We are a student team entering a planetary-rover contest, and we need a remotely driven, wheeled rover with a robotic arm. It will cross rough ground, fetch samples and tools, and work on equipment panels.

1. We need one rover this year. Our own workshop saws, turns, mills and welds; other work can be ordered in.
2. The contest allows 50 kg, ready to run.
3. Without the arm it must stand within 1.2 m by 0.95 m, to fit our van.
4. It must pass over a 250 mm stone between its wheels, and keep every wheel on the ground when one stands 300 mm higher than the rest.
5. It must climb a 20 degree slope, reach 0.7 m/s on the flat and turn on the spot.
6. One charge must last 30 minutes of hard driving. It must charge from our 29.4 V, 8 A lithium charger with its electronics closed up.
7. The arm must carry 5 kg with the gripper 0.9 m from the arm's base, on ground tilted by up to 10 degrees.
8. The arm must pick things up from the ground ahead of the wheels, work up to 1 m above the ground, and point the gripper in any direction.
9. The gripper must take objects up to 80 mm wide.
10. Each arm joint must run from end to end within a minute.
11. A red stop button on the outside must halt everything. The arm must not sag or drop its load, the rover must stay where it is on any slope it can climb, and nothing may move again until a person restarts it.
12. It works outdoors in dry weather, on sand, gravel and dust.
13. It must carry our wireless action camera, 50 x 32 x 21 mm, with a view of the gripper.
14. Cost matters: we want a middle-priced machine, with standard parts that we can replace between runs.

The designer's answer:

**Every wheel on the ground, at little weight**

The weight limit and the 300 mm step pull against each other. Six wheels on jointed bogies climb best, but a wheel with its motor comes to about 4 kg, so two more would cost 8 kg. Four wheels on a rigid frame are lighter, but lift one wheel at the first stone. I choose four wheels on two rockers, one on each side, linked by a differential bar under the frame. When one rocker tips up, the bar tips the other down, and the frame takes the mean.

The wheelbase is 802 mm, so a wheel 300 mm up tilts its rocker by asin(300/802) = 22 degrees. The frame takes half, which leaves 11 degrees at each pivot. Rubber buffers stop the bar at 11 degrees, which is 23 to 28 degrees at the rockers.

The legs drop the wheel centres 267 mm below the rocker axle. With 270 mm tyres the axle stands 402 mm up, and the lowest piece of the belly clears the ground by about 278 mm.

Steered wheels would need four more drives, so the rover steers by skidding. With 55 kg on four wheels, each carries 135 N. At a friction of 0.7, turning on the spot takes 0.7 x 135 N x 401/524 x 0.135 m = 9.8 N m a wheel. A 42 mm planetary gearmotor gives 15 N m at 60 rpm. That makes 0.85 m/s, and 4 x 15/0.135 = 444 N of thrust, where a 20 degree slope takes 540 x sin 20 = 185 N and soft sand perhaps 100 N more.

Skidding also tilts each wheel with 0.7 x 135 N x 0.135 m = 13 N m. I keep that off the gearbox. The motor lies inside a fixed aluminium axle tube, and two 50 x 65 mm bearings on the tube, 73.5 mm apart, carry a split rim. The hub cap is keyed to the motor's shaft, which gives torque only.

Frame and rockers are 35 x 35 x 1.5 mm steel tube, sawn, mitred and welded. Where a bolt passes through a tube, a sleeve keeps the walls from closing. The rocker axle is 20 mm, bored 14, in 42CrMo4. If a 3 g bump puts the body and its load, 32 kg, on one side, the wheels' 942 N act 196 mm out from the middle of the axle's block: 942 x 196 / 597 mm³ = 309 MPa, too much for mild steel, which yields at 235 MPa, but not for this one, at about 750 MPa.

**Five kilograms at arm's length**

Pointing the gripper anywhere takes six axes: turret, shoulder, elbow, forearm roll, wrist pitch and spin. The upper arm is 450 mm long and the forearm 338 mm, and the pads' middle lies 351 mm beyond the wrist. With the elbow at its limit that reaches 1,110 mm from the shoulder, and 1,045 mm from the turret's axis.

At full reach the load puts 5 x 9.81 x 1.11 = 54 N m on the shoulder. Forearm, wrist and gripper, about 6 kg, add 44 N m, and the upper arm 8 N m: 106 N m in all. A gearmotor driving a 100 mm gear there would load its teeth with 2.1 kN and need a brake. A bought linear actuator of 2,500 N locks itself and reports its length. Its lever is 59 mm with the arm raised and up to 90 mm lower down, which gives 148 to 225 N m. The same actuator folds the elbow, which needs about 53 N m. It gives 60 N m fully folded and 131 N m extended.

The turret sees the arm's weight only on tilted ground: about 100 N m x sin 10 = 17 N m. A spur pair in the same room, 166 mm to 24 mm, would turn the motor's 2 N m into 14 N m and would run back. A single-start worm on an 83-tooth nylon wheel gives 33 N m even at 20% efficiency, and its lead angle of 4.8 degrees holds the arm without a brake while the mesh's friction stays above tan 4.8 = 0.08. Greased nylon can come near that, so holding on a slope is to be tested, and if the turret creeps, its motor needs a power-off brake. At 110 rpm it turns 8 degrees a second. The turret's two bearings, 66 mm between centres, take 100/0.066 = 1.5 kN, so they sit in an aluminium liner inside the nylon housing.

With the hand bent square to the forearm, roll and pitch each carry 5 x 9.81 x 0.351 = 17 N m, and 3 to 4 N m for the hand. Roll has a 5 N m motor and a 5:1 planetary stage, for 23 N m after losses. A crossed roller bearing carries the wrist. Pitch has 4 N m and a steel pair of 100:15, for 25 N m. Both motors have power-off brakes. Spin gives 4 N m, enough for the 5 kg held 50 mm off centre (2.5 N m). Its spindle runs in two preloaded bearings.

The arm's links are pairs of 6 mm aluminium plates. That matches the width of the joint bearings pressed into forearm and fork. The forearm's 53 N m give only about 12 MPa through its screw holes.

Each finger swings on two parallel 48 mm links, driven by a servo through 12:29 gears, and the pads open to 91 mm. At a friction of 0.6, holding 5 kg takes 49/(2 x 0.6) = 41 N on each pad. A friction insert of 1.2 N m on each servo pinion keeps 1.2 x 29/12 / 0.048 = 60 N there without power.

**Power, stopping and cables**

The charger fixes a seven-cell pack of 25.2 V. Four wheel motors at 7.5 A and about 2.5 A for electronics, relays and brakes empty 20 Ah in 37 minutes. Pack, computer, radio and four of the five motor drivers sit in a bought case with a lid, with a capped charge socket in its rear wall. The stop button drops a contactor, blocks the motor bridges, sets the brakes and puts a resistor across each motor. The contactor holds itself in, so only the start button restores power.

Wheel leads run inside the rocker tubes. The loom to the arm is 730 mm long between its ties, where turret and shoulder take 680 mm at most. A twisting cable chain crosses the roll joint. Cable ties take the pull off the plugs.

**Making and building one**

For one rover no mould pays. Most plates are laser-cut and then drilled or bored, round pieces turned, blocks milled, and gears hobbed. Gripper plates, fingers and the roll ring gear are printed in nylon powder. Motors, actuators, servos, bearings, tyres and screws are catalogue parts.

Frame and rockers are welded and painted first. The axle lines up its own blocks before they are tightened. The worm's blocks slide into mesh against a 0.4 mm feeler. The arm then goes on from the turret outward, with the wrist built on the bench and slid into its fork. The looms are tied down last. The wrist gear and its cheek are reamed together, so a spare gear needs a new cheek.

**Check against the brief**

- One rover: met; welding, sawing, turning and milling suit the workshop, and laser cutting, printing and gears are ordered in.
- 50 kg: missed. The pieces come to about 49.8 kg and the cables to roughly 0.9 kg, which makes 50.7 kg, and a longer arm and brakes for wheels and spin add more. Where at least 0.7 kg can come off has still to be worked out, and the model, which states 48 kg, doesn't have it.
- Size: met, 1,073 x 826 mm.
- Stone and step: met, 278 mm of clearance and 11 degrees of the 23 available. The links leave the frame about 2 degrees nose down.
- Slope, speed and turning: met on torque and speed; grip on loose ground is to be tested.
- Charge: met by calculation, 37 minutes, or 35 once five more brakes draw about 0.3 A each, and charging with the case shut.
- 5 kg at 0.9 m: met, 1.04 m. Roll has the least margin, 21 of 23 N m with the hand square; at 0.9 m the hand stands at most 318 mm aside, which takes 5 x 9.81 x 0.318 + 4 = 20 N m. On a 10 degree side slope load and arm tip the rover with 55 N m and the tilt adds about 56 x 9.81 x 0.46 x sin 10 = 44 N m, where the other 45 kg hold it with 45 x 9.81 x 0.338 = 149 N m. The worm's play lets the fingers swing 0.4/83 x 1,045 = 5 mm.
- Ground, 1 m height and direction: missed in part, since the wrist bends by 112 degrees at most, and the gripper so gets no higher than about 0.67 m when it points straight down. The fingers reach the ground about 300 mm ahead of the tyres, and the wrist rises to about 1.13 m. Even a wrist that bent further would point down from 1.13 - 0.35 = 0.78 m at most, so before release the upper arm must get longer by about the missing 1 - 0.67 = 0.33 m, which costs weight and steadiness, unless the team answers that working level is enough above 0.67 m. The shoulder's lever, the turret's load and the loom have still to be worked out for a longer arm, and the model has the 450 mm one.
- 80 mm objects: met, 91 mm.
- A minute for each joint: met; the turret is slowest, 340/8 = 43 s.
- Stop: missed in part. Arm and grip hold, the turret if its greased worm does, and nothing restarts by itself, but the wheels have no parking brake, so the rover creeps on a slope. Spin can creep too. Before release the four wheel motors must get power-off brakes strong enough for any slope the rover can climb: 22 N m at each wheel would hold 4 x 22/0.135 = 652 N, more than the 540 N that rover and load weigh. The spin motor must give way to a shorter one with a brake, since only 13 mm are free behind it. How these motors and their leads fit has still to be worked out, and the model doesn't have them. The tyres' grip on loose slopes is to be tested.
- Dust: missed in part. Of the gears made for this rover, only those in the roll drum have a seal; worm, wrist and finger gears run open, and the wheel motors are vented. Before release these gears need covers and the vents dust caps or filters, which the model doesn't have.
- Camera: met for mounting, on a ball-jointed stalk; the view is to be tested.
- Cost: not costed; the parts list has to be priced before release. Standard parts: met for those named above as catalogue parts; changing them between runs is to be tried.

One risk in making remains: the finger gears are hardened after their dowel holes are reamed, so each must be tried on its link before hardening and again after it, and its holes lapped where they bind.

design.py (build123d, millimetres) builds the pieces and their assembly, and ends with product, the parts list, where each made piece names the folder of its shop programs. Part 1 of 5:

FILE: design.py
"""Planetary exploration rover: four driven wheels on two rockers, and a six-axis arm with a gripper."""

import math
from collections import namedtuple
from contextlib import contextmanager

from build123d import *


# ---------------------------------------------------------------- sizes

PITCH = {3: 0.5, 4: 0.7, 5: 0.8, 6: 1, 8: 1.25}  # ISO metric coarse
CLEAR = {3: 3.4, 4: 4.5, 5: 5.5, 6: 6.6, 8: 9}  # ISO 273 medium
LEAD_IN = 0.5
Bearing = namedtuple("Bearing", "bore outer width ring")  # ring: across the inner ring
PRESS, JOURNAL, SLIP = 0.02, 0.01, 0.02  # on the diameter: interference of N7 housings and k5 shafts, play of g6 shafts
LIGHT_PRESS = 0.01  # K7 housings for the wrist pinion's two bearings, which keeps their play
BEARINGS = {
    "6001": Bearing(12, 28, 8, 17.1),
    "6005": Bearing(25, 47, 12, 32),
    "6204": Bearing(20, 47, 14, 28.6),
    "6810": Bearing(50, 65, 7, 55.2),
    "6901": Bearing(12, 24, 6, 15.8),
    "6902": Bearing(15, 28, 7, 19.2),
}
ROLLER = Bearing(50, 80, 13, 64.3)  # crossed rollers; ring: the rollers' circle
ROLLER_D, ROLLER_SHOULDERS = 4.9, (57.4, 72)
Motor = namedtuple("Motor", "d gearbox can encoder shaft flat reach pilot circle screw deep")
WHEEL_MOTOR = Motor(42, 50, 67, 0, 12, None, 29.5, 28, 35, 4, 8)  # heavy-duty gearhead, sold with its key
ROLL_MOTOR = Motor(42, 50, 67, 20, 8, 7, 22, 25, 32, 4, 8)  # brake and encoder under one cap
TURRET_MOTOR = Motor(36, 33, 57, 14, 8, 7, 20, 22, 28, 3, 7)
PITCH_MOTOR = TURRET_MOTOR._replace(gearbox=39.5, can=50, encoder=0)
SPIN_MOTOR = Motor(32, 43, 56, 5, 8, 7, 16, 16, 26, 3, 6)
PILOT_H = 2.5
ENCODER_CAP = 22  # the pitch motor's, over its brake
WHEEL_KEY, WHEEL_KEY_L, WHEEL_KEY_AT, WHEEL_KEYWAY = 4, 20, 16.5, 7.8  # DIN 6885 A
DOWEL_D, DOWEL_L, DOWEL_PRESS = 4, 16, 0.02  # ISO 2338 m6
SWITCH_D, SWITCH_PITCH, SWITCH_L, SWITCH_GAP, SWITCH_NUT_T = 5, 0.5, 25, 1.5, 2.5  # home switches of turret, roll, pitch and spin
MAGNET_D, MAGNET_T, MAGNET_SEAT = 4, 2, 4.1

# Chassis: origin on the rocker axle, x to the rover's left, y to its rear
TUBE, TUBE_WALL, TUBE_R = 35, 1.5, 3
CRUSH_D, CRUSH_WALL = {6: 10, 8: 12}, 1.5  # sleeves for the bolts that pass through a tube
FRAME_W, NOSE_Y, TAIL_Y, FRAME_TOP = 320, -282, 365, -34
FRAME_BOTTOM = FRAME_TOP - TUBE
RAIL_X, RAIL_Y = (FRAME_W - TUBE) / 2, (NOSE_Y + TAIL_Y) / 2
NOSE_HOLE, NOSE_HOLES = 6, 202
AXLE_D, AXLE_BORE, AXLE_L = 20, 14, 596
AXLE_BOLTS = 25
CLIP_T, CLIP_GROOVE = 1.2, 19  # DIN 471, 20 x 1.2

# Rocker: x along it, y up, z outboard from the middle of its tube
ROCKER_X, ROCKER_DROP, ROCKER_HALF = 257, 57.5, 268
LEG_ANGLE, LEG_L, LEG_TO_AXLE = 57.5, 188, 60
PIVOT_T, PIVOT_R, DRUM_D = 8, 42, 62
PIVOT_BOLTS = [(-29, -ROCKER_DROP), (29, -ROCKER_DROP)]
PIVOT_CLAMPS = [(0, -35.5), (0, -80)]
PIVOT_OUT = TUBE / 2 + PIVOT_T
LEAD_HOLE, LEAD_AT = 12, 75  # way for the wheel leads
EYE_T, EYE_D, TONGUE_W, TONGUE_L = 10, 84, 28.5, 58
TONGUE_BOLTS = (16, 44)  # up from the leg's end
PACKER_L, PACKER_W, PACKER_BED = 50, 25, 0.1  # fills the leg behind the tongue: filed to slide in with it, and bedded in epoxy
PACKER_T, PACKER_AT = TUBE - 2 * TUBE_WALL - EYE_T - PACKER_BED, sum(TONGUE_BOLTS) / 2
EYE_SCREWS = (60, 120, 180, 240, 300)

# Differential
LEVER, LINK, BAR_Y, BAR_HALF, BAR_T, BAR_W = 100, 169, 165, 224, 8, 36
BAR_TOP = -84
BAR_LIMIT = 11  # degrees each way, 25 at the rockers
BAR_HUB, BAR_HUB_L, BAR_SPIGOT, BAR_FLANGE, BAR_FLANGE_T = 26, 24, 22, 48, 5  # a bush on each side of the links' plane
BAR_SCREWS, BUSH_D, BUSH_L = [(x, y) for x in (-16, 16) for y in (-9.5, 9.5)], 17, 8
BALL_W, ROD_END_L, LINK_ROD = 9, 30, 130  # DIN ISO 12240-4, M6
BALL_SPACER, BALL_FOOT, BALL_FOOT_T, BALL_SEAT = 3, 16, 1.5, 8.9  # steel cones under the balls
BUFFER_D, BUFFER_H, BUFFER_R, BUFFER_STUD, BUFFER_DROP = 25, 20, 1.5, 18, 20
BUFFER_Y = round(BAR_Y + (RAIL_X + BUFFER_D / 2 - BUFFER_R) * math.tan(math.radians(BAR_LIMIT)) + (BAR_W / 2 + BUFFER_R) / math.cos(math.radians(BAR_LIMIT)) - BUFFER_R + BUFFER_H, 1)
STOP_L, STOP_H, STOP_BOLTS = 50, 35, (12, 40)

# Wheel: z outboard from the middle of the tyre
TRACK, TYRE_D, TYRE_W, CROWN_R, TREAD = 676, 270, 98, 110, 1.6
WALL_RIBS, WALL_RIB_R = (0.05, 0.18), 1.1  # so far down the sidewall
BEAD_D, RIM_W, RIM_D, RIM_WALL = 127, 70, 144, 3  # 5 inch rim
TYRE_BORE, TYRE_FOOT = 122, 72  # stretched over the rim, and squeezed between its flanges
RIM_IN, RIM_OUT, RIM_WEB = -45, 42, 13
RIM_BEARING = RIM_IN + 3.5  # the inboard bearing lies in the middle of the web, where the rim's bolts don't close its seat
SPIGOT_L = 4
RIM_BOLTS, RIM_CIRCLE = 8, 104
RIM_WINDOW, RIM_WINDOWS = 20, 96  # lighten the outer web, behind the cap
CAP_D, CAP_T, CAP_BOSS, CAP_H, CAP_KNOB, CAP_KNOB_H = 124, 8, 84, 25, 24, 8
CAP_CIRCLE, CAP_POCKET, CAP_PLUG, CAP_PLUG_T = 62, 10, 17, 4
HUB_D, HUB_COLLAR, HUB_REAR, HUB_MOTOR, HUB_END = 52, 74, -80, 40, 45
HUB_BEARING, HUB_CLIP_T, HUB_GROOVE = 32, 2, 47  # DIN 471, 50 x 2
EYE_Z = ROCKER_X + TUBE / 2 - TUBE_WALL - EYE_T - TRACK / 2

# Turret: x forward, y left, z as on the chassis
TURRET_Y = -172
WORM_MODULE, WORM_D, WORM_L, WORM_TEETH, WORM_Z, WORM_FACE = 2, 24, 44, 83, -95, 22
WORM_HELIX = math.degrees(math.asin(WORM_MODULE / WORM_D))
WHEEL_D = WORM_TEETH * WORM_MODULE / math.cos(math.radians(WORM_HELIX))  # pitch circle
WORM_LEAD = math.pi * WHEEL_D / WORM_TEETH
WORM_BACKLASH, WHEEL_SWELL = 0.3, 0.2  # together they leave the nylon, which is seasoned before it is cut, 0.6 on the radius for damp, heat and the turret's tilt
WORM_Y = round(TURRET_Y + (WHEEL_D + WORM_D) / 2 + WHEEL_SWELL, 1)
WHEEL_BORE, WHEEL_HUB, WHEEL_HUB_H, WHEEL_SCREWS, LIP_T, LIP_SCREWS = 40, 76, 5, 60, 2, 100
WORM_BLOCK_X, WORM_BLOCK_L, WORM_BLOCK_W, WORM_BLOCK_UNDER, WORM_HOLE = 48, 22, 40, 22, 22
WORM_BOLTS, WORM_SLEEVE, WORM_PLAY = 8.5, 11, 1  # the blocks' screws can shift so far each way in beam and deck
WORM_BOLT_HOLE = 6 + 2 * WORM_PLAY
WORM_PLATE_T, WORM_PLATE_SCREWS, WORM_SET = 4, 32, 62
DECK_W, DECK_T, DECK_BOLTS, DECK_WASHER_T = 220, 5, 92, 1.6
DECK_TOP = FRAME_TOP + DECK_T
HOUSING_D, HOUSING_FLANGE, HOUSING_FLANGE_T, HOUSING_CIRCLE, HOUSING_NECK = 120, 152, 15, 136, 110
HOUSING_BOTTOM, HOUSING_TOP = -78, 10
LINER_D, LINER_FLANGE, LINER_FLANGE_T, LINER_CIRCLE = 56, 88, 8, 72  # holds both bearings inside the nylon
END_WASHER, END_WASHER_T, END_NOSE, TURRET_HOME_Z = 40, 3, 34, 5.5
SHAFT_FLANGE, SHAFT_FLANGE_T, SHAFT_CIRCLE, SHAFT_PILOT, SHAFT_BORE, SHAFT_BORE_L = 66, 10, 48, 20, 14, 80
KEY_W, KEY_H, KEY_L, KEY_DEPTH, KEY_Z = 8, 7, 20, 4, -93  # DIN 6885 A
TABLE_Z, TABLE_T, TABLE_R, TABLE_TAIL, TABLE_HALF = 12, 10, 92, 108, 68
TABLE_TOP = TABLE_Z + TABLE_T
SHOULDER_AT, CLEVIS_AT = (-65, 54), (24, 40)
SHOULDER_BLOCK_T, SHOULDER_BOLTS = 16, 22
CLEVIS_L, CLEVIS_W, CLEVIS_BEVEL, CLEVIS_PIN_L, CLEVIS_FOOT, CLEVIS_SCREWS = 22, 39.6, 5.5, 40, 6, 27

# Arm links: x along the link or forward, y up, z to the rover's right
PLATE_T, OUTER_GAP, INNER_GAP, LINK_HALF = 6, 74, 54, 28
WASHER_T = (OUTER_GAP - INNER_GAP) / 2 - PLATE_T
OUTER_FACE, INNER_FACE = OUTER_GAP / 2 + PLATE_T, INNER_GAP / 2 + PLATE_T
SHOULDER_FACE = OUTER_FACE + WASHER_T
PIN_D, PIN_HEAD, PIN_HEAD_T, SLEEVE_D, WASHER_D = 12, 20, 4, 20, 30
ELBOW_AT, LIFT_PIN, FOLD_PIN = (110, 436), (-90, 226), (-90, 291)
TIE_PINS = [(-38, 100), (50, 320)]
TAIL_PIN = (-38, 50)
CROSS_PIN_D, PIN_FLOAT = 10, 0.1
KEEPER_SCREWS, KEEPER_W, KEEPER_T = 18, 9, 2
RAM_IN, RAM_STROKE, RAM_EYE, RAM_TUBE, RAM_MOTOR, RAM_OFFSET, RAM_CASE, RAM_CAN = 205, 100, 20, 29, 35, 36, 42, 74
FOREARM = 338
DRUM_AT, ROLL_D, ROLL_FLANGE_T, ROLL_BOSS = 160, 110, 6, 22
ROLL_CIRCLE, ROLL_SIDE_SCREWS = 101.5, [(6, -22), (6, 22), (16, -22), (16, 22)]
RING_L, BAND_L = 24, 16
SKIRT_BORE, SKIRT_MOUTH, SKIRT_SPIGOT, SKIRT_PLAY, RING_FLOAT = 106.4, 107.6, 4, 0.1, 0.3  # the ring gear floats inside the flange's skirt
ROLLER_NIP = 0.1  # both seats are so much shorter than the bearing's rings
SEAL_BORE, SEAL_CORD, SEAL_GROOVE, SEAL_GROOVE_W, SEAL_AT, SEAL_GAP = 69, 1.5, 69.5, 2, 1.9, 0.15  # O-ring, squeezed by a sixth, so far from the bearing
RETAINER_D, RETAINER_CIRCLE, RETAINER_T, ROLL_HOME = 95, 87, BAND_L - ROLLER.width, (0, 51)
RING_AT = DRUM_AT + ROLL_FLANGE_T
BAND_AT = RING_AT + RING_L
FORK_AT = BAND_AT + BAND_L + 1 + ROLL_FLANGE_T
ROLL_MODULE, SUN_TEETH, PLANET_TEETH, PLANET_W = 1.25, 18, 27, 15.5  # planetary stage
RING_TEETH = SUN_TEETH + 2 * PLANET_TEETH
PLANET_R = (SUN_TEETH + PLANET_TEETH) * ROLL_MODULE / 2
SUN_AT, SUN_SET = RING_AT + 0.25, 7
CARRIER_T, CARRIER_BORE, CARRIER_CIRCLE, PLANET_PIN, PLANET_BORE, PLANET_BACKLASH, STEEL_BACKLASH = 6.5, 16, 40, 6, 6.1, 0.2, 0.1
FORK_HUB, FORK_SPIGOT, FORK_POCKET = BAND_L - ROLLER.width + 1, 4, 48
PITCH_MODULE, PINION_TEETH, GEAR_TEETH, PITCH_SHIFT, GEAR_T = 1, 15, 100, 0.3, 10
PITCH_CENTRES = (PINION_TEETH + GEAR_TEETH) * PITCH_MODULE / 2
GEAR_CIRCLE, GEAR_BORE, PINION_L, PINION_FLOAT = 46, PIN_HEAD + 0.1, 17, 0.1
BRIDGE_POST, BRIDGE_SPIGOT, BRIDGE_POSTS = 14, 8, [(-80, -17), (-80, 17)]  # the pinion runs between two bearings of its own
BRIDGE_T, BRIDGE_SEAT, BRIDGE_LEAD_IN, BRIDGE_LIP = 8, 6.1, 0.3, 21  # each seat ends at a lip: the pinion floats between the lips and the fork plate
PITCH_HOME = (-25.5, 0)
D_PILOT, D_MOUTH = 5.8, 1.4  # drilled before a bore with a flat is broached
WRIST_R, CHEEK_L, CHEEK_HALF, CHEEK_SLOT = 32, 165, 30, 13
TOOL_AT, TOOL_L, TOOL_SPACER, TOOL_PLATE_T, TOOL_HALF, TOOL_HOLE = 132, 33, 10, 5, 27, 24
TOOL_BOSS, TOOL_BOSS_GAP = 34, 0.3  # the block reaches back through its spacer, so that one bore holds both bearings
TOOL_SIDE_SCREWS = [(along, y) for along in (5, 19) for y in (-20, 20)]
TOOL_PLATE_SCREWS = [(x, y) for x in (-19, 19) for y in (-17, 17)]
PILOT_RING_T, PILOT_NOSE, PILOT_NOSE_L = 2, 18.5, 4.5  # centres the spin motor in that bore
WAVE_D, WAVE_BORE, WAVE_T, WAVE_H = 27.6, 23, 0.3, 1.4  # 3.4 high when free; two, nested, preload the bearings with 80 N
SPINDLE_SPREAD, SPINDLE_COLLAR, SPINDLE_SOCKET, SPINDLE_HOME = 20, 16.8, 10.2, 180  # 5 kg put 560 N on the front bearing, of 2360 static
SPINDLE_AT = TOOL_AT + PILOT_RING_T
SPINDLE_BEARINGS = [SPINDLE_AT + WAVE_H + WAVE_T + along for along in (0, SPINDLE_SPREAD)]
COLLAR_AT, LIP_AT = (sum(SPINDLE_BEARINGS) + BEARINGS["6001"].width) / 2, SPINDLE_BEARINGS[1] + BEARINGS["6001"].width

# Gripper: x along the tool from the wrist's axis, y across the fingers
PALM_AT, PALM_L, PALM_HALF, PALM_GAP, HAND_T = 190, 24, 33, 32, 5
PALM_PINS, PALM_BOLTS, HAND_POSTS, HAND_POST_D = (196, 208), [(203, -16), (203, 16)], (229, 256, 267), 6.4
SERVO_AT, CRANK_AT, SERVO_SLANT = (252, 33), (267, 19), 216
FINGER_LINK, FINGER_LINK_W, DRIVE_LINK_T, IDLER_LINK_T, FINGER_SHUT, FINGER_SWING = 48, 11, 4, 3, 2.5, 79
FINGER_MODULE, SERVO_TEETH, FINGER_TEETH, FINGER_SHIFT, FINGER_GEAR_T, FINGER_DOWELS = 1, 12, 29, 0.3, 5, 16
SERVO_JOURNAL, SERVO_JOURNAL_L, FINGER_PIN, HAND_PLAY = 9, 8.4, 5, 0.2
INSERT_D, INSERT_L, INSERT_SHAFT, INSERT_PRESS, INSERT_AT = 8, 9, 8, 0.05, 7.5  # friction brake of each pinion, so far under the links' middle
FINGER_T, FINGER_L, PAD_T, PAD_L, TOE_IN = 20, 78, 2, 54, 1  # the tips touch first, and a firm grip bends the fingers flat
SERVO_L, SERVO_W, SERVO_AXIS, SERVO_EARS, SERVO_HOLES = 40.4, 20, 10.1, 54.5, (49.5, 10)  # standard servo
SERVO_EAR_T, SERVO_UP, SERVO_DOWN, SERVO_BOSS, SERVO_SUNK = 2.5, 10, 26.7, 0.8, 2
SPLINE_TEETH, SPLINE_D, SPLINE_ROOT, SPLINE_L, SPLINE_PILOT = 25, 5.9, 5.4, 4, 5.2  # 25T servo spline, and the hole drilled for its broach

# Camera on its stalk, from the wrist's axis
BRACKET_AT, BRACKET_L, BRACKET_T, BRACKET_SCREWS = (90, 8), 45, 5, [(64, 19), (113, 19)]
STALK = [(90, 8, -88), (89, 8, -110), (88, 12, -130), (87, 22, -147), (84, 36, -160), (84, 52, -169), (87, 67, -179), (91, 80, -190), (95, 91, -201)]
STALK_D, STALK_PLUG, STALK_PILOT, STALK_SEAT = 17, 6, 5, 13  # its M6 studs cut their own threads
CAMERA, CAMERA_SCREW, HOLDER = (50, 32, 21), -12, (20, 19, 44)
CAMERA_PLANE = Plane((130, 74, -222), x_dir=(5, 1, -3), z_dir=(3, 0, 5))

# Cable chains
CHAIN_PITCH, CHAIN_W, CHAIN_H = 7.5, 15, 11
CHAIN_BAND, CHAIN_FORK = (BAND_AT + BAND_L / 2, 30), (48, 16)  # fixed foot: along, degrees above level; moving foot: radius, degrees
CHAIN_TURN, CHAIN_TURN_R, CHAIN_WRAP, CHAIN_ROWS = 86, 13, 198, 9.5  # where it turns back; degrees that each run wraps; half the gap of the runs
ELBOW_CHAIN_R, ELBOW_CHAIN_SCREWS = 39, [(85, 378), (85, 405)]

# Cable ties: width and thickness of each strap, and where it sits
LOOM_D, LEAD_D = 14, 5
AXLE_TIE, AXLE_TIES, AXLE_TIE_LOOM, AXLE_TIE_LEAD = (7.6, 1.8), (76, 100), 160, 194  # along the axle; degrees round it from the rear
RAIL_TIE, RAIL_TIES, RAIL_TIE_LEAD = (4.8, 1.3), (-110, -205), -6  # along the left rail; off its middle
ARM_TIE, ARM_TIE_AT, ARM_TIE_WEB, TIE_SLOTS = (4.8, 1.3), (51, 348), 10.4, [(42, 346), (60, 350)]
CHEEK_TIE, CHEEK_TIE_AT, CHEEK_TIE_LEADS = (2.5, 1), 71, (34.4, -40, 3)

# Case: origin under the middle of its floor
CASE_W, CASE_D, CASE_H, LID_H, CASE_WALL, CASE_R = 420, 316, 91, 52, 3, 30
CASE_Y, CASE_FOOT, CASE_RIM, RIM_T = 238, 5, 10, 7
CASE_RIBS = (108, 130, 152, 174)
CASE_BOLTS = [(x, y) for x in (-RAIL_X, RAIL_X) for y in (-118, 60)]
SOCKETS = {"right": (-86, 21), "turret": (-44, 21), "loom": (0, 29), "supply": (44, 21), "left": (86, 21)}  # in the front wall: place and thread
WALL_Z, STOP_X, START_X, CHARGE_X, ISOLATOR_X = 58, -162, -131, 126, 162  # in the rear wall
ISOLATOR_IN, ISOLATOR_POSTS = 33, (-9, 9)
SOCKET_IN, PLUG_OUT = 16, 58
TRAY, TRAY_T, TRAY_RIB, STANDOFF = (376, 272), 5, 6, 15  # the boards' pins stay 4.9 over the bolt heads
BOARD_T, BOARD_EDGE = 1.6, 4
DRIVER, WHEEL_DRIVER, POWER, CONTROLLER, COMPUTER, RADIO = (96, 72), (96, 92), (108, 76), (70, 64), (100, 80), (50, 64)
DRIVERS_AT, WHEEL_DRIVERS_AT = [[(side * x, -84) for side in (-1, 1)] for x in (40, 126)]
POWER_AT, CONTROLLER_AT, RADIO_AT, COMPUTER_AT = (-130, 3), (-38, 4), (30, 4), (120, 10)
BATTERY, BATTERY_AT, BATTERY_LUGS = (240, 76, 70), (0, 94), [(x, y) for x in (-127, 127) for y in (-16, 16)]
CONTACTOR_AT, FUSE_AT, PART_SCREWS = (-168, 76), (166, 92), 26
PACK_PLUGS = {"Battery plug": ((100, -20), (21, 10, 28)), "Charge plug": ((100, 16), (16, 8, 20))}  # XT90 and XT60, half sunk in the pack: place and size
PLUG_GRIP = 0.04
CONTACTOR_POSTS, FUSE_POSTS = [(-8, -10), (-8, 10), (9, -12), (9, -4), (9, 4), (9, 12)], [(0, -12), (0, 12)]
CONTACTOR, FUSE, POST_H, LUG_T = (32, 40, 28), (22, 40, 20), 8, 5.5
DRIVER_PLUGS = {"supply": (-40, 0), "control": (-41, 13), "signal": (-27, 0), "A": (-17, 24), "B": (-17, -24),
                "sensor A": (-32, 21), "sensor B": (-32, -21), "brake A": (-29, 29.5), "brake B": (-29, -29.5)}
WHEEL_PLUGS = {"supply": (-41, 0), "control": (-41, 13), "signal": (29, 3), "A": (-25, 21), "B": (-25, -25)}
POWER_PLUGS = {"motors": (-46, -19), "battery": (-46, -3), "ground": (-46, 13), "stop": (-41, 32), "start": (-32, 32), "hold": (-23, 32), "coil": (-14, 32),
               "5 V": (-3, 32), "control": (8, 32), "state": (19, 32), "servo 1": (30, 32), "servo 2": (39, 32),
               **{f"driver {k + 1}": (16 * k - 32, -34) for k in range(5)}}
ARM_DRIVER_AT, ARM_DRIVER_GAP, COVER_L, COVER_H = (-6, 90), 5, 58, 22

BAR_TURN, TURRET_TURN, FOREARM_RISE, WRIST_BEND, HAND_TURN = 6.5, -95.4, 25, -110, -50

LOW = (Align.CENTER, Align.CENTER, Align.MIN)
HIGH = (Align.CENTER, Align.CENTER, Align.MAX)
FROM_AXIS = (Align.MIN, Align.CENTER, Align.CENTER)
ALONG = Rot(0, 90, 0)  # z along a link


# ---------------------------------------------------------------- features


def polar(r, degrees):
    return r * math.cos(math.radians(degrees)), r * math.sin(math.radians(degrees))


def circle_of(d, count, first=0):
    return [polar(d / 2, first + 360 * k / count) for k in range(count)]


def corners_of(size, at=(0, 0)):
    """The four screw holes of a board."""
    return [(at[0] + i * (size[0] / 2 - BOARD_EDGE), at[1] + j * (size[1] / 2 - BOARD_EDGE)) for i in (-1, 1) for j in (-1, 1)]


def facing(point, way):
    """A place whose z points along way."""
    return Plane(point, z_dir=way).location


def half_section(*corners):
    """A turned piece's section, from corners (r, z), (r, z, chamfer) or (r, z, 0, radius)."""
    with BuildSketch(Plane.XZ) as sketch:
        with BuildLine():
            Polyline(*[corner[:2] for corner in corners], close=True)
        make_face()
        for r, z, *edge in corners:
            corner = sketch.vertices().sort_by_distance((r, z))[0]
            if len(edge) == 1:
                chamfer(corner, edge[0])
            elif edge:
                fillet(corner, edge[1])
    return sketch.sketch


def contour(*rounds):
    """A plate's outline, drawn anticlockwise round circles (x, y, r); a negative r is hollow, 0 a sharp corner."""
    headings = []
    for (x0, y0, r0), (x1, y1, r1) in zip(rounds, rounds[1:] + rounds[:1]):
        headings.append(math.atan2(y1 - y0, x1 - x0) + math.asin((r0 - r1) / math.hypot(x1 - x0, y1 - y0)))

    def touch(circle, heading):
        return circle[0] + circle[2] * math.sin(heading), circle[1] - circle[2] * math.cos(heading)

    with BuildSketch() as sketch:
        with BuildLine():
            for k, circle in enumerate(rounds):
                before, after = headings[k - 1], headings[k]
                if circle[2]:
                    sweep = (after - before) % math.copysign(math.tau, circle[2])
                    ThreePointArc(*[touch(circle, before + sweep * part) for part in (0, 0.5, 1)])
                Line(touch(circle, after), touch(rounds[(k + 1) % len(rounds)], after))
        make_face()
    return sketch.sketch


def gear_outline(module, teeth, backlash, shift=0, tip=1, root=1.25):
    """Involute teeth of 20 degrees, the first on +x."""
    pressure, pitch_r = math.radians(20), module * teeth / 2
    base_r, tip_r, root_r = pitch_r * math.cos(pressure), pitch_r + module * (tip + shift), pitch_r - module * (root - shift)
    foot_r = max(base_r, root_r)

    def half(r):
        roll = math.acos(base_r / max(r, base_r))
        thick = (math.pi / 2 + 2 * shift * math.tan(pressure)) / teeth - backlash / (2 * pitch_r)
        return math.degrees(thick + math.tan(pressure) - pressure - math.tan(roll) + roll)

    flank, edges = (foot_r, (foot_r + tip_r) / 2, tip_r), []
    for k in range(teeth):
        middle = 360 * k / teeth
        for side in (-1, 1):
            edges.append(Edge.make_three_point_arc(*[polar(r, middle + side * half(r)) for r in flank]))
            if foot_r > root_r:
                edges.append(Edge.make_line(*[polar(r, middle + side * half(foot_r)) for r in (root_r, foot_r)]))
        edges.append(Edge.make_three_point_arc(*[polar(tip_r, middle + side * half(tip_r)) for side in (-1, 0, 1)]))
        edges.append(Edge.make_line(polar(root_r, middle + half(foot_r)), polar(root_r, middle + 360 / teeth - half(foot_r))))
    face = Face(Wire(edges))
    return Sketch([face if face.normal_at().Z > 0 else -face])


class TappedHole(BasePartObject):
    """A blind thread, with its tap drill two pitches deeper."""

    def __init__(self, d, depth):
        core, drilled = (d - PITCH[d]) / 2, depth + 2 * PITCH[d]
        corners = [(0, 0), (d / 2, 0), (d / 2, -depth), (core, -depth), (core, -drilled), (0, -drilled - 0.6 * core)]
        face = Face(Wire.make_polygon([(r, 0, z) for r, z in corners]))
        super().__init__(Solid.revolve(face, 360, Axis.Z), mode=Mode.SUBTRACT)


class DrilledHole(BasePartObject):
    """A blind hole that ends in the drill's point."""

    def __init__(self, d, depth):
        face = Face(Wire.make_polygon([(0, 0, 0), (d / 2, 0, 0), (d / 2, 0, -depth), (0, 0, -depth - 0.3 * d)]))
        super().__init__(Solid.revolve(face, 360, Axis.Z), mode=Mode.SUBTRACT)


class Seat(BasePartObject):
    """A fitting bore from z = 0 up to length, with a lead-in at its bottom and at its top."""

    def __init__(self, d, length, bottom=LEAD_IN, top=LEAD_IN):
        corners = [(0, 0), (d / 2 + bottom, 0), (d / 2, bottom), (d / 2, length - top), (d / 2 + top, length), (0, length)]
        face = Face(Wire.make_polygon([(r, 0, z) for r, z in dict.fromkeys(corners)]))
        super().__init__(Solid.revolve(face, 360, Axis.Z), mode=Mode.SUBTRACT)


def flatted_bore(motor, play=SLIP):
    """For a motor's shaft; its flat lies toward +x."""
    with BuildSketch() as bore:
        Circle((motor.shaft + play) / 2)
        with Locations((motor.flat + play / 2, 0)):
            Rectangle(motor.shaft, motor.shaft, mode=Mode.SUBTRACT)
    return bore.sketch


def servo_spline(play=0):
    with BuildSketch() as spline:
        Polygon(*[polar(((SPLINE_D, SPLINE_ROOT)[k % 2] + play) / 2, 180 * k / SPLINE_TEETH) for k in range(2 * SPLINE_TEETH)], align=None)
    return spline.sketch


def sunk(d):
    """Radii of the hole and the countersink for an ISO 10642 screw."""
    return CLEAR[d] / 2, 1.12 * d


def bush(bore, outer, length, edge=0.3):
    with BuildPart() as part:
        revolve(half_section((bore / 2, 0, edge), (outer / 2, 0, edge), (outer / 2, length, edge), (bore / 2, length, edge)), Axis.Z)
    return part.part


def sleeved(spots, d=6):
    """Bolt holes through a tube: the sleeve passes the upper wall and stands on the lower."""
    return [hole for x in spots for hole in ((x, CRUSH_D[d] + 0.2, 1), (x, CLEAR[d], -1))]


def square_tube(length, start=0, end=0, holes=(), side_holes=()):
    """Tube along x, its length taken on the centre line, mitred about z; holes: (x, d, in which wall[, y]); side_holes: (x, d) in the wall at +y."""
    with BuildPart() as tube:
        with BuildSketch(Plane.YZ):
            RectangleRounded(TUBE, TUBE, TUBE_R)
            RectangleRounded(TUBE - 2 * TUBE_WALL, TUBE - 2 * TUBE_WALL, TUBE_R - TUBE_WALL, mode=Mode.SUBTRACT)
        extrude(amount=length / 2 + TUBE, both=True)
        split(bisect_by=Plane((-length / 2, 0, 0), z_dir=(*polar(1, start), 0)))
        split(bisect_by=Plane((length / 2, 0, 0), z_dir=(*polar(-1, -end), 0)))
        for x, d, side, *y in holes:
            with Locations(facing((x, sum(y), side * TUBE / 2), (0, 0, side))):
                Cylinder(d / 2, TUBE / 2, align=HIGH, mode=Mode.SUBTRACT)
        for x, d in side_holes:
            with Locations(facing((x, TUBE / 2, 0), (0, 1, 0))):
                Cylinder(d / 2, TUBE / 2, align=HIGH, mode=Mode.SUBTRACT)
    return tube.part


# ---------------------------------------------------------------- frame and differential


NOSE_BOLTS = [-DECK_BOLTS, DECK_BOLTS]
BLOCK_BOLTS = [(side * (WORM_BLOCK_X + WORM_BLOCK_L / 2), y) for side in (-1, 1) for y in (-WORM_BOLTS, WORM_BOLTS)]
RAIL_BOLTS = [y - RAIL_Y for y in sorted({-AXLE_BOLTS, AXLE_BOLTS, *[BUFFER_Y + y for y in STOP_BOLTS], *[CASE_Y + y for _, y in CASE_BOLTS]})]
ROCKER_BOLTS = [x for x, _ in PIVOT_BOLTS]


def crush_sleeve(d):
    with BuildPart() as sleeve:
        Cylinder(CRUSH_D[d] / 2, TUBE - TUBE_WALL, align=LOW)
        Hole(CRUSH_D[d] / 2 - CRUSH_WALL)
        chamfer(sleeve.edges().filter_by(GeomType.CIRCLE).group_by(SortBy.RADIUS)[-1], 0.3)
    return sleeve.part


def make_crush_sleeve():
    return crush_sleeve(6)


def make_post_sleeve():
    return crush_sleeve(8)


def make_nose_beam():
    return square_tube(FRAME_W - TUBE, 45, 45, sleeved(NOSE_BOLTS), [(side * NOSE_HOLES / 2, NOSE_HOLE) for side in (-1, 1)])


def make_tail_beam():
    return square_tube(FRAME_W - TUBE, 45, 45)


def make_side_rail():
    return square_tube(TAIL_Y - NOSE_Y - TUBE, 45, 45, sleeved(RAIL_BOLTS))


def make_worm_beam():
    blocks = [(x, d, wall, y) for x, y in BLOCK_BOLTS for d, wall in ((WORM_SLEEVE + 0.2, 1), (WORM_BOLT_HOLE, -1))]
    return square_tube(FRAME_W - 2 * TUBE, holes=sleeved(NOSE_BOLTS) + blocks)


def make_bar_beam():
    return square_tube(FRAME_W - 2 * TUBE, holes=sleeved([0], 8))


def make_axle_block():
    with BuildPart() as block:
        extrude(contour((AXLE_BOLTS + 9, FRAME_TOP, 0), (AXLE_BOLTS + 5, -16, 4), (0, 0, 20), (-AXLE_BOLTS - 5, -16, 4), (-AXLE_BOLTS - 9, FRAME_TOP, 0)), TUBE)
        Seat(AXLE_D, TUBE, bottom=0)
        with Locations(*[facing((x, FRAME_TOP, TUBE / 2), (0, -1, 0)) for x in (-AXLE_BOLTS, AXLE_BOLTS)]):
            TappedHole(6, 12)
        with Locations(facing((0, 0, TUBE / 2), (0, 1, 0))):
            Cylinder(3, 21, align=LOW, mode=Mode.SUBTRACT)  # M6 set screw
    return block.part


def make_rocker_axle(d=AXLE_D - SLIP):
    near, far, lead = ROCKER_X + PIVOT_OUT, ROCKER_X + PIVOT_OUT + CLIP_T + 0.1, 1 + (d - AXLE_D) / 2
    end = [(d / 2, near), (CLIP_GROOVE / 2, near), (CLIP_GROOVE / 2, far), (d / 2, far), (d / 2, AXLE_L / 2, lead), (AXLE_BORE / 2, AXLE_L / 2)]
    with BuildPart() as axle:
        revolve(half_section(*end, *[(r, -z, *edge) for r, z, *edge in reversed(end)]), Axis.Z)
    return axle.part


def make_axle_sleeve():
    return bush(AXLE_D + 0.2, 27, ROCKER_X - PIVOT_OUT - FRAME_W / 2)


def make_bar_post():
    shoulder, end = FRAME_BOTTOM - BAR_TOP - 1, FRAME_BOTTOM - BAR_TOP + BAR_HUB_L + 1.2
    with BuildPart() as post:
        revolve(half_section((4.25, 0), (14.5, 0, LEAD_IN), (14.5, shoulder, LEAD_IN), (7.48, shoulder), (7.48, end, LEAD_IN), (4.25, end)), Axis.Z)
    return post.part


def make_bar_hub():
    """Its top lies flush with the bar's, on z = 0."""
    spigot, flange = (BAR_SPIGOT - SLIP) / 2, -BAR_T - BAR_FLANGE_T
    with BuildPart() as hub:
        revolve(half_section((BUSH_D / 2, -BAR_HUB_L, LEAD_IN), (BAR_HUB / 2, -BAR_HUB_L, LEAD_IN), (BAR_HUB / 2, flange), (BAR_FLANGE / 2, flange, LEAD_IN),
                             (BAR_FLANGE / 2, -BAR_T), (spigot, -BAR_T), (spigot, 0, LEAD_IN), (BUSH_D / 2, 0, LEAD_IN)), Axis.Z)
        with Locations(*BAR_SCREWS):
            Hole(CLEAR[5] / 2)
    return hub.part


def make_ball_spacer():
    """Its foot spreads the screw's 9 kN over the aluminium at 52 MPa; the joint stays shut to 14 N m, and a 2 g bump gives 8."""
    bore = 6.1 / 2
    with BuildPart() as spacer:
        revolve(half_section((bore, 0), (BALL_FOOT / 2, 0), (BALL_FOOT / 2, BALL_FOOT_T), (BALL_SEAT / 2, BALL_SPACER), (bore, BALL_SPACER)), Axis.Z)
    return spacer.part


def make_differential_bar():
    waist = BAR_HALF - 50
    with BuildPart() as bar:
        extrude(contour((BAR_HALF, 0, 10), (waist, 0, BAR_W / 2), (-waist, 0, BAR_W / 2), (-BAR_HALF, 0, 10), (-waist, 0, BAR_W / 2), (waist, 0, BAR_W / 2)), BAR_T)
        Seat(BAR_SPIGOT, BAR_T, top=0)
        with Locations(*BAR_SCREWS):
            Hole(2.5)  # M5
        with Locations((-BAR_HALF, 0), (BAR_HALF, 0)):
            Hole(3)  # M6
    return bar.part


def make_stop_block():
    with BuildPart() as block:
        Box(BUFFER_D, STOP_L, STOP_H, align=(Align.CENTER, Align.MIN, Align.MAX))
        with Locations(*[(0, y, 0) for y in STOP_BOLTS]):
            TappedHole(6, 11.5)
        with Locations(facing((0, 0, -BUFFER_DROP), (0, -1, 0))):
            TappedHole(6, BUFFER_STUD + 1.5)
    return block.part


# ---------------------------------------------------------------- rockers and wheels


def make_rocker_tube():
    holes = sleeved(ROCKER_BOLTS) + [(x, LEAD_HOLE, -1) for x in (-LEAD_AT, LEAD_AT)]
    return square_tube(2 * ROCKER_HALF, LEG_ANGLE / 2, LEG_ANGLE / 2, holes)


def leg(hand):
    return square_tube(LEG_L, LEG_ANGLE / 2, 0, [(LEG_L / 2 - up, CLEAR[6], hand) for up in TONGUE_BOLTS])


def make_right_hand_leg():
    return leg(1)


def make_left_hand_leg():
    return leg(-1)


def pivot_plate(tip, bolt, clamp, lever=False):
    with BuildPart() as plate:
        extrude(contour((0, 0, PIVOT_R), (-31, -60, 9), tip, (31, -60, 9)), PIVOT_T)
        Seat(BEARINGS["6204"].outer - PRESS, PIVOT_T, *((LEAD_IN, 0) if lever else (0, LEAD_IN)))
        with Locations(*PIVOT_BOLTS):
            Hole(bolt / 2)
        with Locations(*PIVOT_CLAMPS):
            Hole(clamp / 2)
        if lever:
            with Locations((0, -LEVER)):
                Hole(3)  # M6 for the rod end
    return plate.part


def make_outer_pivot_plate():
    return pivot_plate((0, -78, 15), CLEAR[6], CLEAR[5])


def make_inner_pivot_plate():
    return pivot_plate((0, -LEVER, 11), 6, 5, lever=True)


def make_pivot_drum():
    seat, deep = BEARINGS["6204"].outer / 2, BEARINGS["6204"].width - PIVOT_T
    with BuildPart() as drum:
        revolve(half_section((seat, 0, LEAD_IN), (DRUM_D / 2, 0, LEAD_IN), (DRUM_D / 2, TUBE, LEAD_IN), (seat, TUBE, LEAD_IN),
                             (seat, TUBE - deep), (20, TUBE - deep), (20, deep), (seat, deep)), Axis.Z)
    return drum.part


def make_axle_eye():
    half, top = TONGUE_W / 2, LEG_TO_AXLE + TONGUE_L
    with BuildPart() as eye:
        extrude(contour((0, 0, EYE_D / 2), (LEG_TO_AXLE + 4, -half - 32, -32), (top - 3, 3 - half, 3), (top - 3, half - 3, 3), (LEG_TO_AXLE + 4, half + 32, -32)), EYE_T)
        Seat(HUB_D, EYE_T, bottom=0)
        with Locations(*[(LEG_TO_AXLE + up, 0) for up in TONGUE_BOLTS]):
            Hole(CLEAR[6] / 2)
        with Locations(*[facing((0, 0, EYE_T / 2), (*polar(1, angle), 0)) for angle in EYE_SCREWS]):
            Cylinder(CLEAR[4] / 2, EYE_D / 2 + 1, align=LOW, mode=Mode.SUBTRACT)
    return eye.part


def make_leg_packer():
    with BuildPart() as packer:  # the leads pass beside it
        Box(PACKER_L, PACKER_W, PACKER_T, align=HIGH)
        with Locations(*[(up - PACKER_AT, 0) for up in TONGUE_BOLTS]):
            Hole(3)  # M6
    return packer.part


def make_axle_tube():
    room, seat, neck = WHEEL_MOTOR.d / 2 + 0.25, (BEARINGS["6810"].bore + JOURNAL) / 2, HUB_D / 2 - 0.02
    collar, groove, pilot = EYE_Z + EYE_T, HUB_BEARING + BEARINGS["6810"].width, WHEEL_MOTOR.pilot / 2  # H7: it centres the motor in the bearings
    with BuildPart() as tube:  # inside the wheel
        revolve(half_section((room, HUB_REAR, LEAD_IN), (neck, HUB_REAR, 1), (neck, collar), (HUB_COLLAR / 2, collar, LEAD_IN), (HUB_COLLAR / 2, collar + 8, LEAD_IN),
                             (seat + 2, collar + 8), (seat + 2, RIM_BEARING), (seat, RIM_BEARING), (seat, RIM_BEARING + 8), (seat - 0.3, RIM_BEARING + 10),
                             (seat - 0.3, HUB_BEARING - 3), (seat, HUB_BEARING - 1), (seat, groove), (HUB_GROOVE / 2, groove),
                             (HUB_GROOVE / 2, groove + HUB_CLIP_T + 0.15), (seat, groove + HUB_CLIP_T + 0.15), (seat, HUB_END, LEAD_IN),
                             (pilot, HUB_END), (pilot, HUB_MOTOR), (room, HUB_MOTOR)), Axis.Z)
        with Locations(*[(x, y, HUB_END) for x, y in circle_of(WHEEL_MOTOR.circle, 4, 45)]):
            CounterSinkHole(*sunk(4), depth=HUB_END - HUB_MOTOR, counter_sink_angle=90)
        with Locations(*[facing((0, 0, EYE_Z + EYE_T / 2), (*polar(1, angle), 0)) for angle in EYE_SCREWS]):
            Cylinder(2, HUB_D / 2, align=LOW, mode=Mode.SUBTRACT)  # M4
    return tube.part


def make_inner_rim():
    seat, bead, web = (BEARINGS["6810"].outer - PRESS) / 2, BEAD_D / 2, RIM_IN + RIM_WEB
    floor, step = RIM_BEARING + BEARINGS["6810"].width, bead - RIM_WALL / 2
    with BuildPart() as rim:
        revolve(half_section((seat, RIM_IN, LEAD_IN), (RIM_D / 2, RIM_IN, 0, 5), (RIM_D / 2, -RIM_W / 2, 1), (bead, -RIM_W / 2), (bead, 0, LEAD_IN), (step - 0.03, 0),
                             (step - 0.03, SPIGOT_L, 0.3), (bead - RIM_WALL, SPIGOT_L), (bead - RIM_WALL, web), (30.5, web), (30.5, floor), (seat, floor)), Axis.Z)
        with Locations(*[(x, y, web) for x, y in circle_of(RIM_CIRCLE, RIM_BOLTS, 22.5)]):
            TappedHole(5, 9.2)
    return rim.part


def make_outer_rim():
    seat, bead, web, step = (BEARINGS["6810"].outer - PRESS) / 2, BEAD_D / 2, HUB_BEARING - 2, BEAD_D / 2 - RIM_WALL / 2
    with BuildPart() as rim:
        revolve(half_section((step, 0, 0.3), (bead, 0, LEAD_IN), (bead, RIM_W / 2), (RIM_D / 2, RIM_W / 2, 1), (RIM_D / 2, RIM_OUT, 0, 4), (seat, RIM_OUT, LEAD_IN),
                             (seat, HUB_BEARING), (30.5, HUB_BEARING), (30.5, web), (bead - RIM_WALL, web), (bead - RIM_WALL, SPIGOT_L + 0.5), (step, SPIGOT_L + 0.5)), Axis.Z)
        with Locations(*circle_of(RIM_CIRCLE, RIM_BOLTS, 22.5)):
            Hole(CLEAR[5] / 2)
        with Locations(*circle_of(RIM_WINDOWS, RIM_BOLTS)):
            Hole(RIM_WINDOW / 2)
    return rim.part


def make_hub_cap():
    pilot, bore, top = BEARINGS["6810"].outer / 2 - 0.04, WHEEL_MOTOR.shaft / 2, CAP_H + CAP_KNOB_H
    recess = HUB_END + 1 - RIM_OUT
    with BuildPart() as cap:
        revolve(half_section((30.5, -2), (pilot, -2, LEAD_IN), (pilot, 0), (CAP_D / 2, 0, LEAD_IN), (CAP_D / 2, CAP_T, 1), (CAP_BOSS / 2, CAP_T), (CAP_BOSS / 2, CAP_H, 0, 2),
                             (CAP_KNOB / 2, CAP_H), (CAP_KNOB / 2, top, 0, 3), (CAP_PLUG / 2, top), (CAP_PLUG / 2, top - CAP_PLUG_T), (bore, top - CAP_PLUG_T),
                             (bore, recess, LEAD_IN), (30.5, recess)), Axis.Z)
        Box(WHEEL_KEYWAY, WHEEL_KEY, 2 * top, align=FROM_AXIS, mode=Mode.SUBTRACT)
        with Locations(*circle_of(RIM_CIRCLE, RIM_BOLTS, 22.5)):
            Hole(CLEAR[5] / 2)
        with Locations(*[(x, y, CAP_H) for x, y in circle_of(CAP_CIRCLE, RIM_BOLTS, 22.5)]):
            DrilledHole(CAP_POCKET, 15)
    return cap.part


def make_hub_plug():
    r = CAP_PLUG / 2 - 0.03
    with BuildPart() as plug:  # closes the cap's knob behind the broach
        revolve(half_section((0, -CAP_PLUG_T), (r, -CAP_PLUG_T, LEAD_IN), (r, 0, 0.2), (0, 0)), Axis.Z)
    return plug.part


# ---------------------------------------------------------------- turret


DECK_HOLES = [(x, y - TURRET_Y) for x in NOSE_BOLTS for y in (NOSE_Y + TUBE / 2, WORM_Y)]
WORM_BLOCK_HOLES = [(x, WORM_Y - TURRET_Y + y) for x, y in BLOCK_BOLTS]


def make_deck():
    front, back = NOSE_Y - TURRET_Y + 4, WORM_Y - TURRET_Y + TUBE / 2
    with BuildPart() as deck:
        with BuildSketch():
            with Locations((0, (front + back) / 2)):
                RectangleRounded(DECK_W, back - front, 12)
            Circle(HOUSING_D / 2, mode=Mode.SUBTRACT)
        extrude(amount=DECK_T)
        with Locations(*DECK_HOLES, *circle_of(HOUSING_CIRCLE, 6)):
            Hole(CLEAR[6] / 2)
        with Locations(*WORM_BLOCK_HOLES):
            Hole(WORM_BOLT_HOLE / 2)
    return deck.part

def make_turret_housing():
    body, collar, well = HOUSING_D / 2 - 0.05, DECK_TOP + HOUSING_FLANGE_T, LINER_FLANGE / 2 + 0.5
    with BuildPart() as housing:
        revolve(half_section((LINER_D / 2, HOUSING_BOTTOM, LEAD_IN), (body, HOUSING_BOTTOM, 2), (body, DECK_TOP), (HOUSING_FLANGE / 2, DECK_TOP, LEAD_IN), (HOUSING_FLANGE / 2, collar, 1),
                             (HOUSING_NECK / 2, collar), (HOUSING_NECK / 2, HOUSING_TOP, 1), (well, HOUSING_TOP, LEAD_IN), (well, -LINER_FLANGE_T), (LINER_D / 2, -LINER_FLANGE_T, LEAD_IN)), Axis.Z)
        with Locations(*circle_of(HOUSING_CIRCLE, 6)):
            Hole(CLEAR[6] / 2)
        with Locations(*[(x, y, -LINER_FLANGE_T) for x, y in circle_of(LINER_CIRCLE, 6)]):
            TappedHole(6, 19)
        with Locations(facing((0, 0, TURRET_HOME_Z), (0, 1, 0))):
            Cylinder(SWITCH_D / 2, HOUSING_D / 2, align=LOW, mode=Mode.SUBTRACT)  # M5 x 0.5
    return housing.part


def make_turret_liner():
    seat, wide, body = (BEARINGS["6005"].outer - PRESS) / 2, BEARINGS["6005"].width, LINER_D / 2 - 0.03
    with BuildPart() as liner:
        revolve(half_section((seat, HOUSING_BOTTOM, LEAD_IN), (body, HOUSING_BOTTOM, 1), (body, -LINER_FLANGE_T), (LINER_FLANGE / 2, -LINER_FLANGE_T, LEAD_IN), (LINER_FLANGE / 2, 0, LEAD_IN),
                             (seat, 0, LEAD_IN), (seat, -wide), (20.5, -wide), (20.5, HOUSING_BOTTOM + wide), (seat, HOUSING_BOTTOM + wide)), Axis.Z)
        with Locations(*circle_of(LINER_CIRCLE, 6)):
            CounterSinkHole(*sunk(6), depth=LINER_FLANGE_T, counter_sink_angle=90)
    return liner.part


def make_turret_spacer():
    return bush(BEARINGS["6005"].bore + 0.3, BEARINGS["6005"].ring - 1, -HOUSING_BOTTOM - 2 * BEARINGS["6005"].width, LEAD_IN)  # between the inner rings


def make_turret_end_washer():
    bore, top = CLEAR[8] / 2, LIP_T + END_WASHER_T
    with BuildPart() as washer:  # its nose passes the lip and bears on the hub
        revolve(half_section((bore, 0), (END_NOSE / 2, 0, LEAD_IN), (END_NOSE / 2, LIP_T), (END_WASHER / 2, LIP_T), (END_WASHER / 2, top, LEAD_IN), (bore, top)), Axis.Z)
    return washer.part


def make_turret_shaft():
    seat, end, under = (BEARINGS["6005"].bore + JOURNAL) / 2, WORM_Z - WORM_FACE / 2 + 0.5, TABLE_Z - SHAFT_FLANGE_T
    with BuildPart() as shaft:
        revolve(half_section((0, end), (seat, end, 1), (seat, 0), (15.5, 0), (15.5, under), (SHAFT_FLANGE / 2, under, LEAD_IN), (SHAFT_FLANGE / 2, TABLE_Z, LEAD_IN),
                             (SHAFT_PILOT / 2 - 0.02, TABLE_Z), (SHAFT_PILOT / 2 - 0.02, TABLE_Z + 6, 1), (0, TABLE_Z + 6)), Axis.Z)
        with Locations(*circle_of(SHAFT_CIRCLE, 6, 30)):
            Hole(3)  # M6
        with Locations(facing((0, 0, end), (0, 0, -1))):
            TappedHole(8, 20)
        with Locations((0, 0, TABLE_Z + 6)):
            DrilledHole(SHAFT_BORE, SHAFT_BORE_L)
        with Locations(facing((-SHAFT_FLANGE / 2, 0, TURRET_HOME_Z), (-1, 0, 0))):
            DrilledHole(MAGNET_SEAT, MAGNET_T)
        with BuildSketch(Plane((BEARINGS["6005"].bore / 2 - KEY_DEPTH, 0, KEY_Z), x_dir=(0, 0, 1), z_dir=(1, 0, 0))):
            SlotOverall(KEY_L, KEY_W)
        extrude(amount=KEY_H, mode=Mode.SUBTRACT)
    return shaft.part


def make_worm_wheel():
    twist = math.degrees(WORM_FACE / 2 * math.tan(math.radians(WORM_HELIX)) / (WHEEL_D / 2))
    teeth = gear_outline(WHEEL_D / WORM_TEETH, WORM_TEETH, WORM_BACKLASH)
    with BuildPart() as wheel:
        loft([Pos(0, 0, side * WORM_FACE / 2) * Rot(0, 0, side * twist) * teeth for side in (-1, 1)], ruled=True)
        with Locations((0, 0, -WORM_FACE / 2)):
            Seat(WHEEL_BORE, WORM_FACE, bottom=0)
        with Locations(*[(x, y, WORM_FACE / 2) for x, y in circle_of(WHEEL_SCREWS, 6, 30)]):
            TappedHole(5, 12.5)
        with Locations(*[(x, y, WORM_FACE / 2) for x, y in circle_of(LIP_SCREWS, 3, 60)]):
            TappedHole(4, 12)
    return wheel.part


def make_worm_wheel_hub():
    bore, sleeve = BEARINGS["6005"].bore / 2, WHEEL_BORE / 2 - 0.02
    with BuildPart() as hub:  # keeps the key out of the nylon
        revolve(half_section((bore, -WORM_FACE), (sleeve, -WORM_FACE, LEAD_IN), (sleeve, 0), (WHEEL_HUB / 2, 0), (WHEEL_HUB / 2, WHEEL_HUB_H, LEAD_IN), (bore, WHEEL_HUB_H, LEAD_IN)), Axis.Z)
        Box(bore + KEY_H - KEY_DEPTH + 0.3, KEY_W, 2 * WORM_FACE, align=FROM_AXIS, mode=Mode.SUBTRACT)
        with Locations(*[(x, y, WHEEL_HUB_H) for x, y in circle_of(WHEEL_SCREWS, 6, 30)]):
            CounterSinkHole(*sunk(5), counter_sink_angle=90)
    return hub.part


def wheel_lip(bore, screws=()):
    with BuildPart() as lip:  # the lips beside the worm wheel's teeth are discs of their own, so that the hob can run out
        Cylinder(round(WHEEL_D / 2 + WORM_MODULE), LIP_T, align=LOW)
        Hole(bore / 2)
        for place in screws:
            with Locations(place):
                Hole(CLEAR[4] / 2)
    return lip.part


def make_upper_wheel_lip():
    return wheel_lip(WHEEL_HUB + 0.4, circle_of(LIP_SCREWS, 3, 60))


def make_lower_wheel_lip():
    return wheel_lip(END_NOSE + 0.4)


def worm_blank():
    tip, seat, neck = WORM_D / 2 + WORM_MODULE, (BEARINGS["6902"].bore + JOURNAL) / 2, WORM_D / 2 - 1.25 * WORM_MODULE - 0.5
    end = WORM_BLOCK_X + WORM_BLOCK_L - 1
    with BuildPart() as worm:
        revolve(half_section((0, -WORM_BLOCK_X - 9), (seat, -WORM_BLOCK_X - 9, LEAD_IN), (seat, -WORM_BLOCK_X), (neck, -WORM_BLOCK_X), (neck, -WORM_L / 2), (tip, -WORM_L / 2, 2),
                             (tip, WORM_L / 2, 2), (neck, WORM_L / 2), (neck, WORM_BLOCK_X), (seat, WORM_BLOCK_X), (seat, end, LEAD_IN), (0, end)), Axis.Z)
        with Locations((0, 0, end)):
            DrilledHole(TURRET_MOTOR.shaft, 18)
    return worm.part


def make_worm():
    slope, root, over = math.tan(math.radians(20)), WORM_D / 2 - 1.25 * WORM_MODULE, WORM_D / 2 + WORM_MODULE + 0.5
    with BuildSketch(Plane.XZ) as groove:
        with BuildLine():
            Polyline(*[(r, side * (WORM_LEAD / 4 + (r - WORM_D / 2) * slope)) for r, side in ((root, -1), (over, -1), (over, 1), (root, 1))], close=True)
        make_face()
    turn = sweep(groove.sketch, Helix(WORM_LEAD, WORM_LEAD, WORM_D / 2), is_frenet=True)
    with BuildPart() as worm:  # single start, right hand
        add(worm_blank())
        for k in range(-4, 4):
            with Locations((0, 0, k * WORM_LEAD)):
                add(turn, mode=Mode.SUBTRACT)
        with Locations(facing((0, 0, WORM_SET), (1, 0, 0))):
            Cylinder(2, 10, align=LOW, mode=Mode.SUBTRACT)  # M4 set screw
    return worm.part


WORM_PLATE_HOLES = [(i * WORM_PLATE_SCREWS / 2, j * WORM_PLATE_SCREWS / 2) for i in (-1, 1) for j in (-1, 1)]


def make_worm_block():
    top, half = FRAME_BOTTOM - WORM_Z, WORM_BLOCK_W / 2
    with BuildPart() as block:
        extrude(contour((half, top, 0), (-half, top, 0), (3 - half, 3 - WORM_BLOCK_UNDER, 3), (half - 3, 3 - WORM_BLOCK_UNDER, 3)), WORM_BLOCK_L)
        Hole(WORM_HOLE / 2)
        Seat(BEARINGS["6902"].outer - PRESS, BEARINGS["6902"].width, top=0)
        with Locations(*[(x, y, WORM_BLOCK_L) for x, y in WORM_PLATE_HOLES]):
            TappedHole(3, 8)
        with Locations(*[facing((x, top, WORM_BLOCK_L / 2), (0, 1, 0)) for x in (-WORM_BOLTS, WORM_BOLTS)]):
            TappedHole(6, 13)
        with Locations(facing((0, 0, WORM_SET - WORM_BLOCK_X), (0, -1, 0))):
            Cylinder(3, WORM_BLOCK_UNDER, align=LOW, mode=Mode.SUBTRACT)  # way to the set screw
    return block.part


def make_worm_sleeve():
    """Stands on the beam's lower wall and ends flush with its top: one screw clamps deck, beam and worm block."""
    with BuildPart() as sleeve:
        Cylinder(WORM_SLEEVE / 2, TUBE - TUBE_WALL, align=LOW)
        chamfer(sleeve.edges().filter_by(GeomType.CIRCLE), 0.3)
        Hole(WORM_BOLT_HOLE / 2)
    return sleeve.part


def make_worm_motor_plate():
    with BuildPart() as plate:
        with BuildSketch():
            RectangleRounded(WORM_BLOCK_W + 2, 2 * WORM_BLOCK_UNDER, 3)
        extrude(amount=WORM_PLATE_T)
        Hole(TURRET_MOTOR.pilot / 2 + 0.1)
        with Locations(*WORM_PLATE_HOLES):
            Hole(CLEAR[3] / 2)
        with Locations(*[facing((x, y, 0), (0, 0, -1)) for x, y in circle_of(TURRET_MOTOR.circle, 4)]):
            CounterSinkHole(*sunk(3), counter_sink_angle=90)
    return plate.part


SHOULDER_HOLES = [(SHOULDER_AT[0] + i * SHOULDER_BOLTS, j * (SHOULDER_FACE + SHOULDER_BLOCK_T / 2)) for i in (-1, 1) for j in (-1, 1)]


def make_turntable():
    with BuildPart() as table:
        with BuildSketch():
            add(contour((0, 0, TABLE_R), (14 - TABLE_TAIL, TABLE_HALF - 14, 14), (14 - TABLE_TAIL, 14 - TABLE_HALF, 14)))
            with PolarLocations(67, 5, -96, 240):
                SlotOverall(40, 24, rotation=90, mode=Mode.SUBTRACT)
            with Locations((-72, 0)):
                SlotOverall(56, 36, rotation=90, mode=Mode.SUBTRACT)
        extrude(amount=TABLE_T)
        Seat(SHAFT_PILOT, TABLE_T, top=0)
        with Locations(*[(x, y, TABLE_T) for x, y in circle_of(SHAFT_CIRCLE, 6, 30)]):
            CounterSinkHole(*sunk(6), counter_sink_angle=90)
        with Locations(*[facing((x, y, 0), (0, 0, -1)) for x, y in SHOULDER_HOLES]):
            CounterSinkHole(*sunk(6), counter_sink_angle=90)  # flush, since they pass over the home switch
        with Locations(*[(CLEVIS_AT[0], y) for y in (-CLEVIS_SCREWS, CLEVIS_SCREWS)]):
            Hole(3)  # M6
    return table.part


def make_shoulder_block():
    foot = TABLE_TOP - SHOULDER_AT[1]
    with BuildPart() as block:
        extrude(contour((SHOULDER_BOLTS + 8, foot, 0), (SHOULDER_BOLTS + 4, foot + 20, 4), (0, 0, 22), (-SHOULDER_BOLTS - 4, foot + 20, 4), (-SHOULDER_BOLTS - 8, foot, 0)), SHOULDER_BLOCK_T)
        Hole(11.5)
        Seat(BEARINGS["6001"].outer - PRESS, BEARINGS["6001"].width, top=0)
        with Locations(*[facing((x, foot, SHOULDER_BLOCK_T / 2), (0, -1, 0)) for x in (-SHOULDER_BOLTS, SHOULDER_BOLTS)]):
            TappedHole(6, 12)
    return block.part


def make_actuator_clevis():
    pin = CLEVIS_AT[1] - TABLE_TOP
    with BuildPart() as clevis:
        Box(CLEVIS_L, 2 * CLEVIS_SCREWS + 16, CLEVIS_FOOT, align=LOW)
        Box(CLEVIS_L, CLEVIS_W, pin + 10, align=LOW)
        chamfer(clevis.edges().group_by(Axis.Z)[-1].filter_by(Axis.Y), CLEVIS_BEVEL)
        with Locations((0, 0, CLEVIS_FOOT)):
            Box(CLEVIS_L, RAM_EYE + 0.4, 2 * pin, align=LOW, mode=Mode.SUBTRACT)
        with Locations(facing((0, 0, pin), (0, 1, 0))):
            Hole(CROSS_PIN_D / 2 + 0.05)
        with Locations((0, -CLEVIS_SCREWS), (0, CLEVIS_SCREWS)):
            Hole(CLEAR[6] / 2)
    return clevis.part


# ---------------------------------------------------------------- arm


def keeper_holes(at=(0, 0), angle=0):
    return [(at[0] + x, at[1] + y) for x, y in circle_of(KEEPER_SCREWS, 2, angle)]


def make_pin_keeper():
    with BuildPart() as keeper:  # lies over the end of an actuator's pin
        with BuildSketch():
            SlotCenterToCenter(KEEPER_SCREWS, KEEPER_W)
        extrude(amount=KEEPER_T)
        with Locations(*keeper_holes()):
            Hole(CLEAR[3] / 2)
    return keeper.part
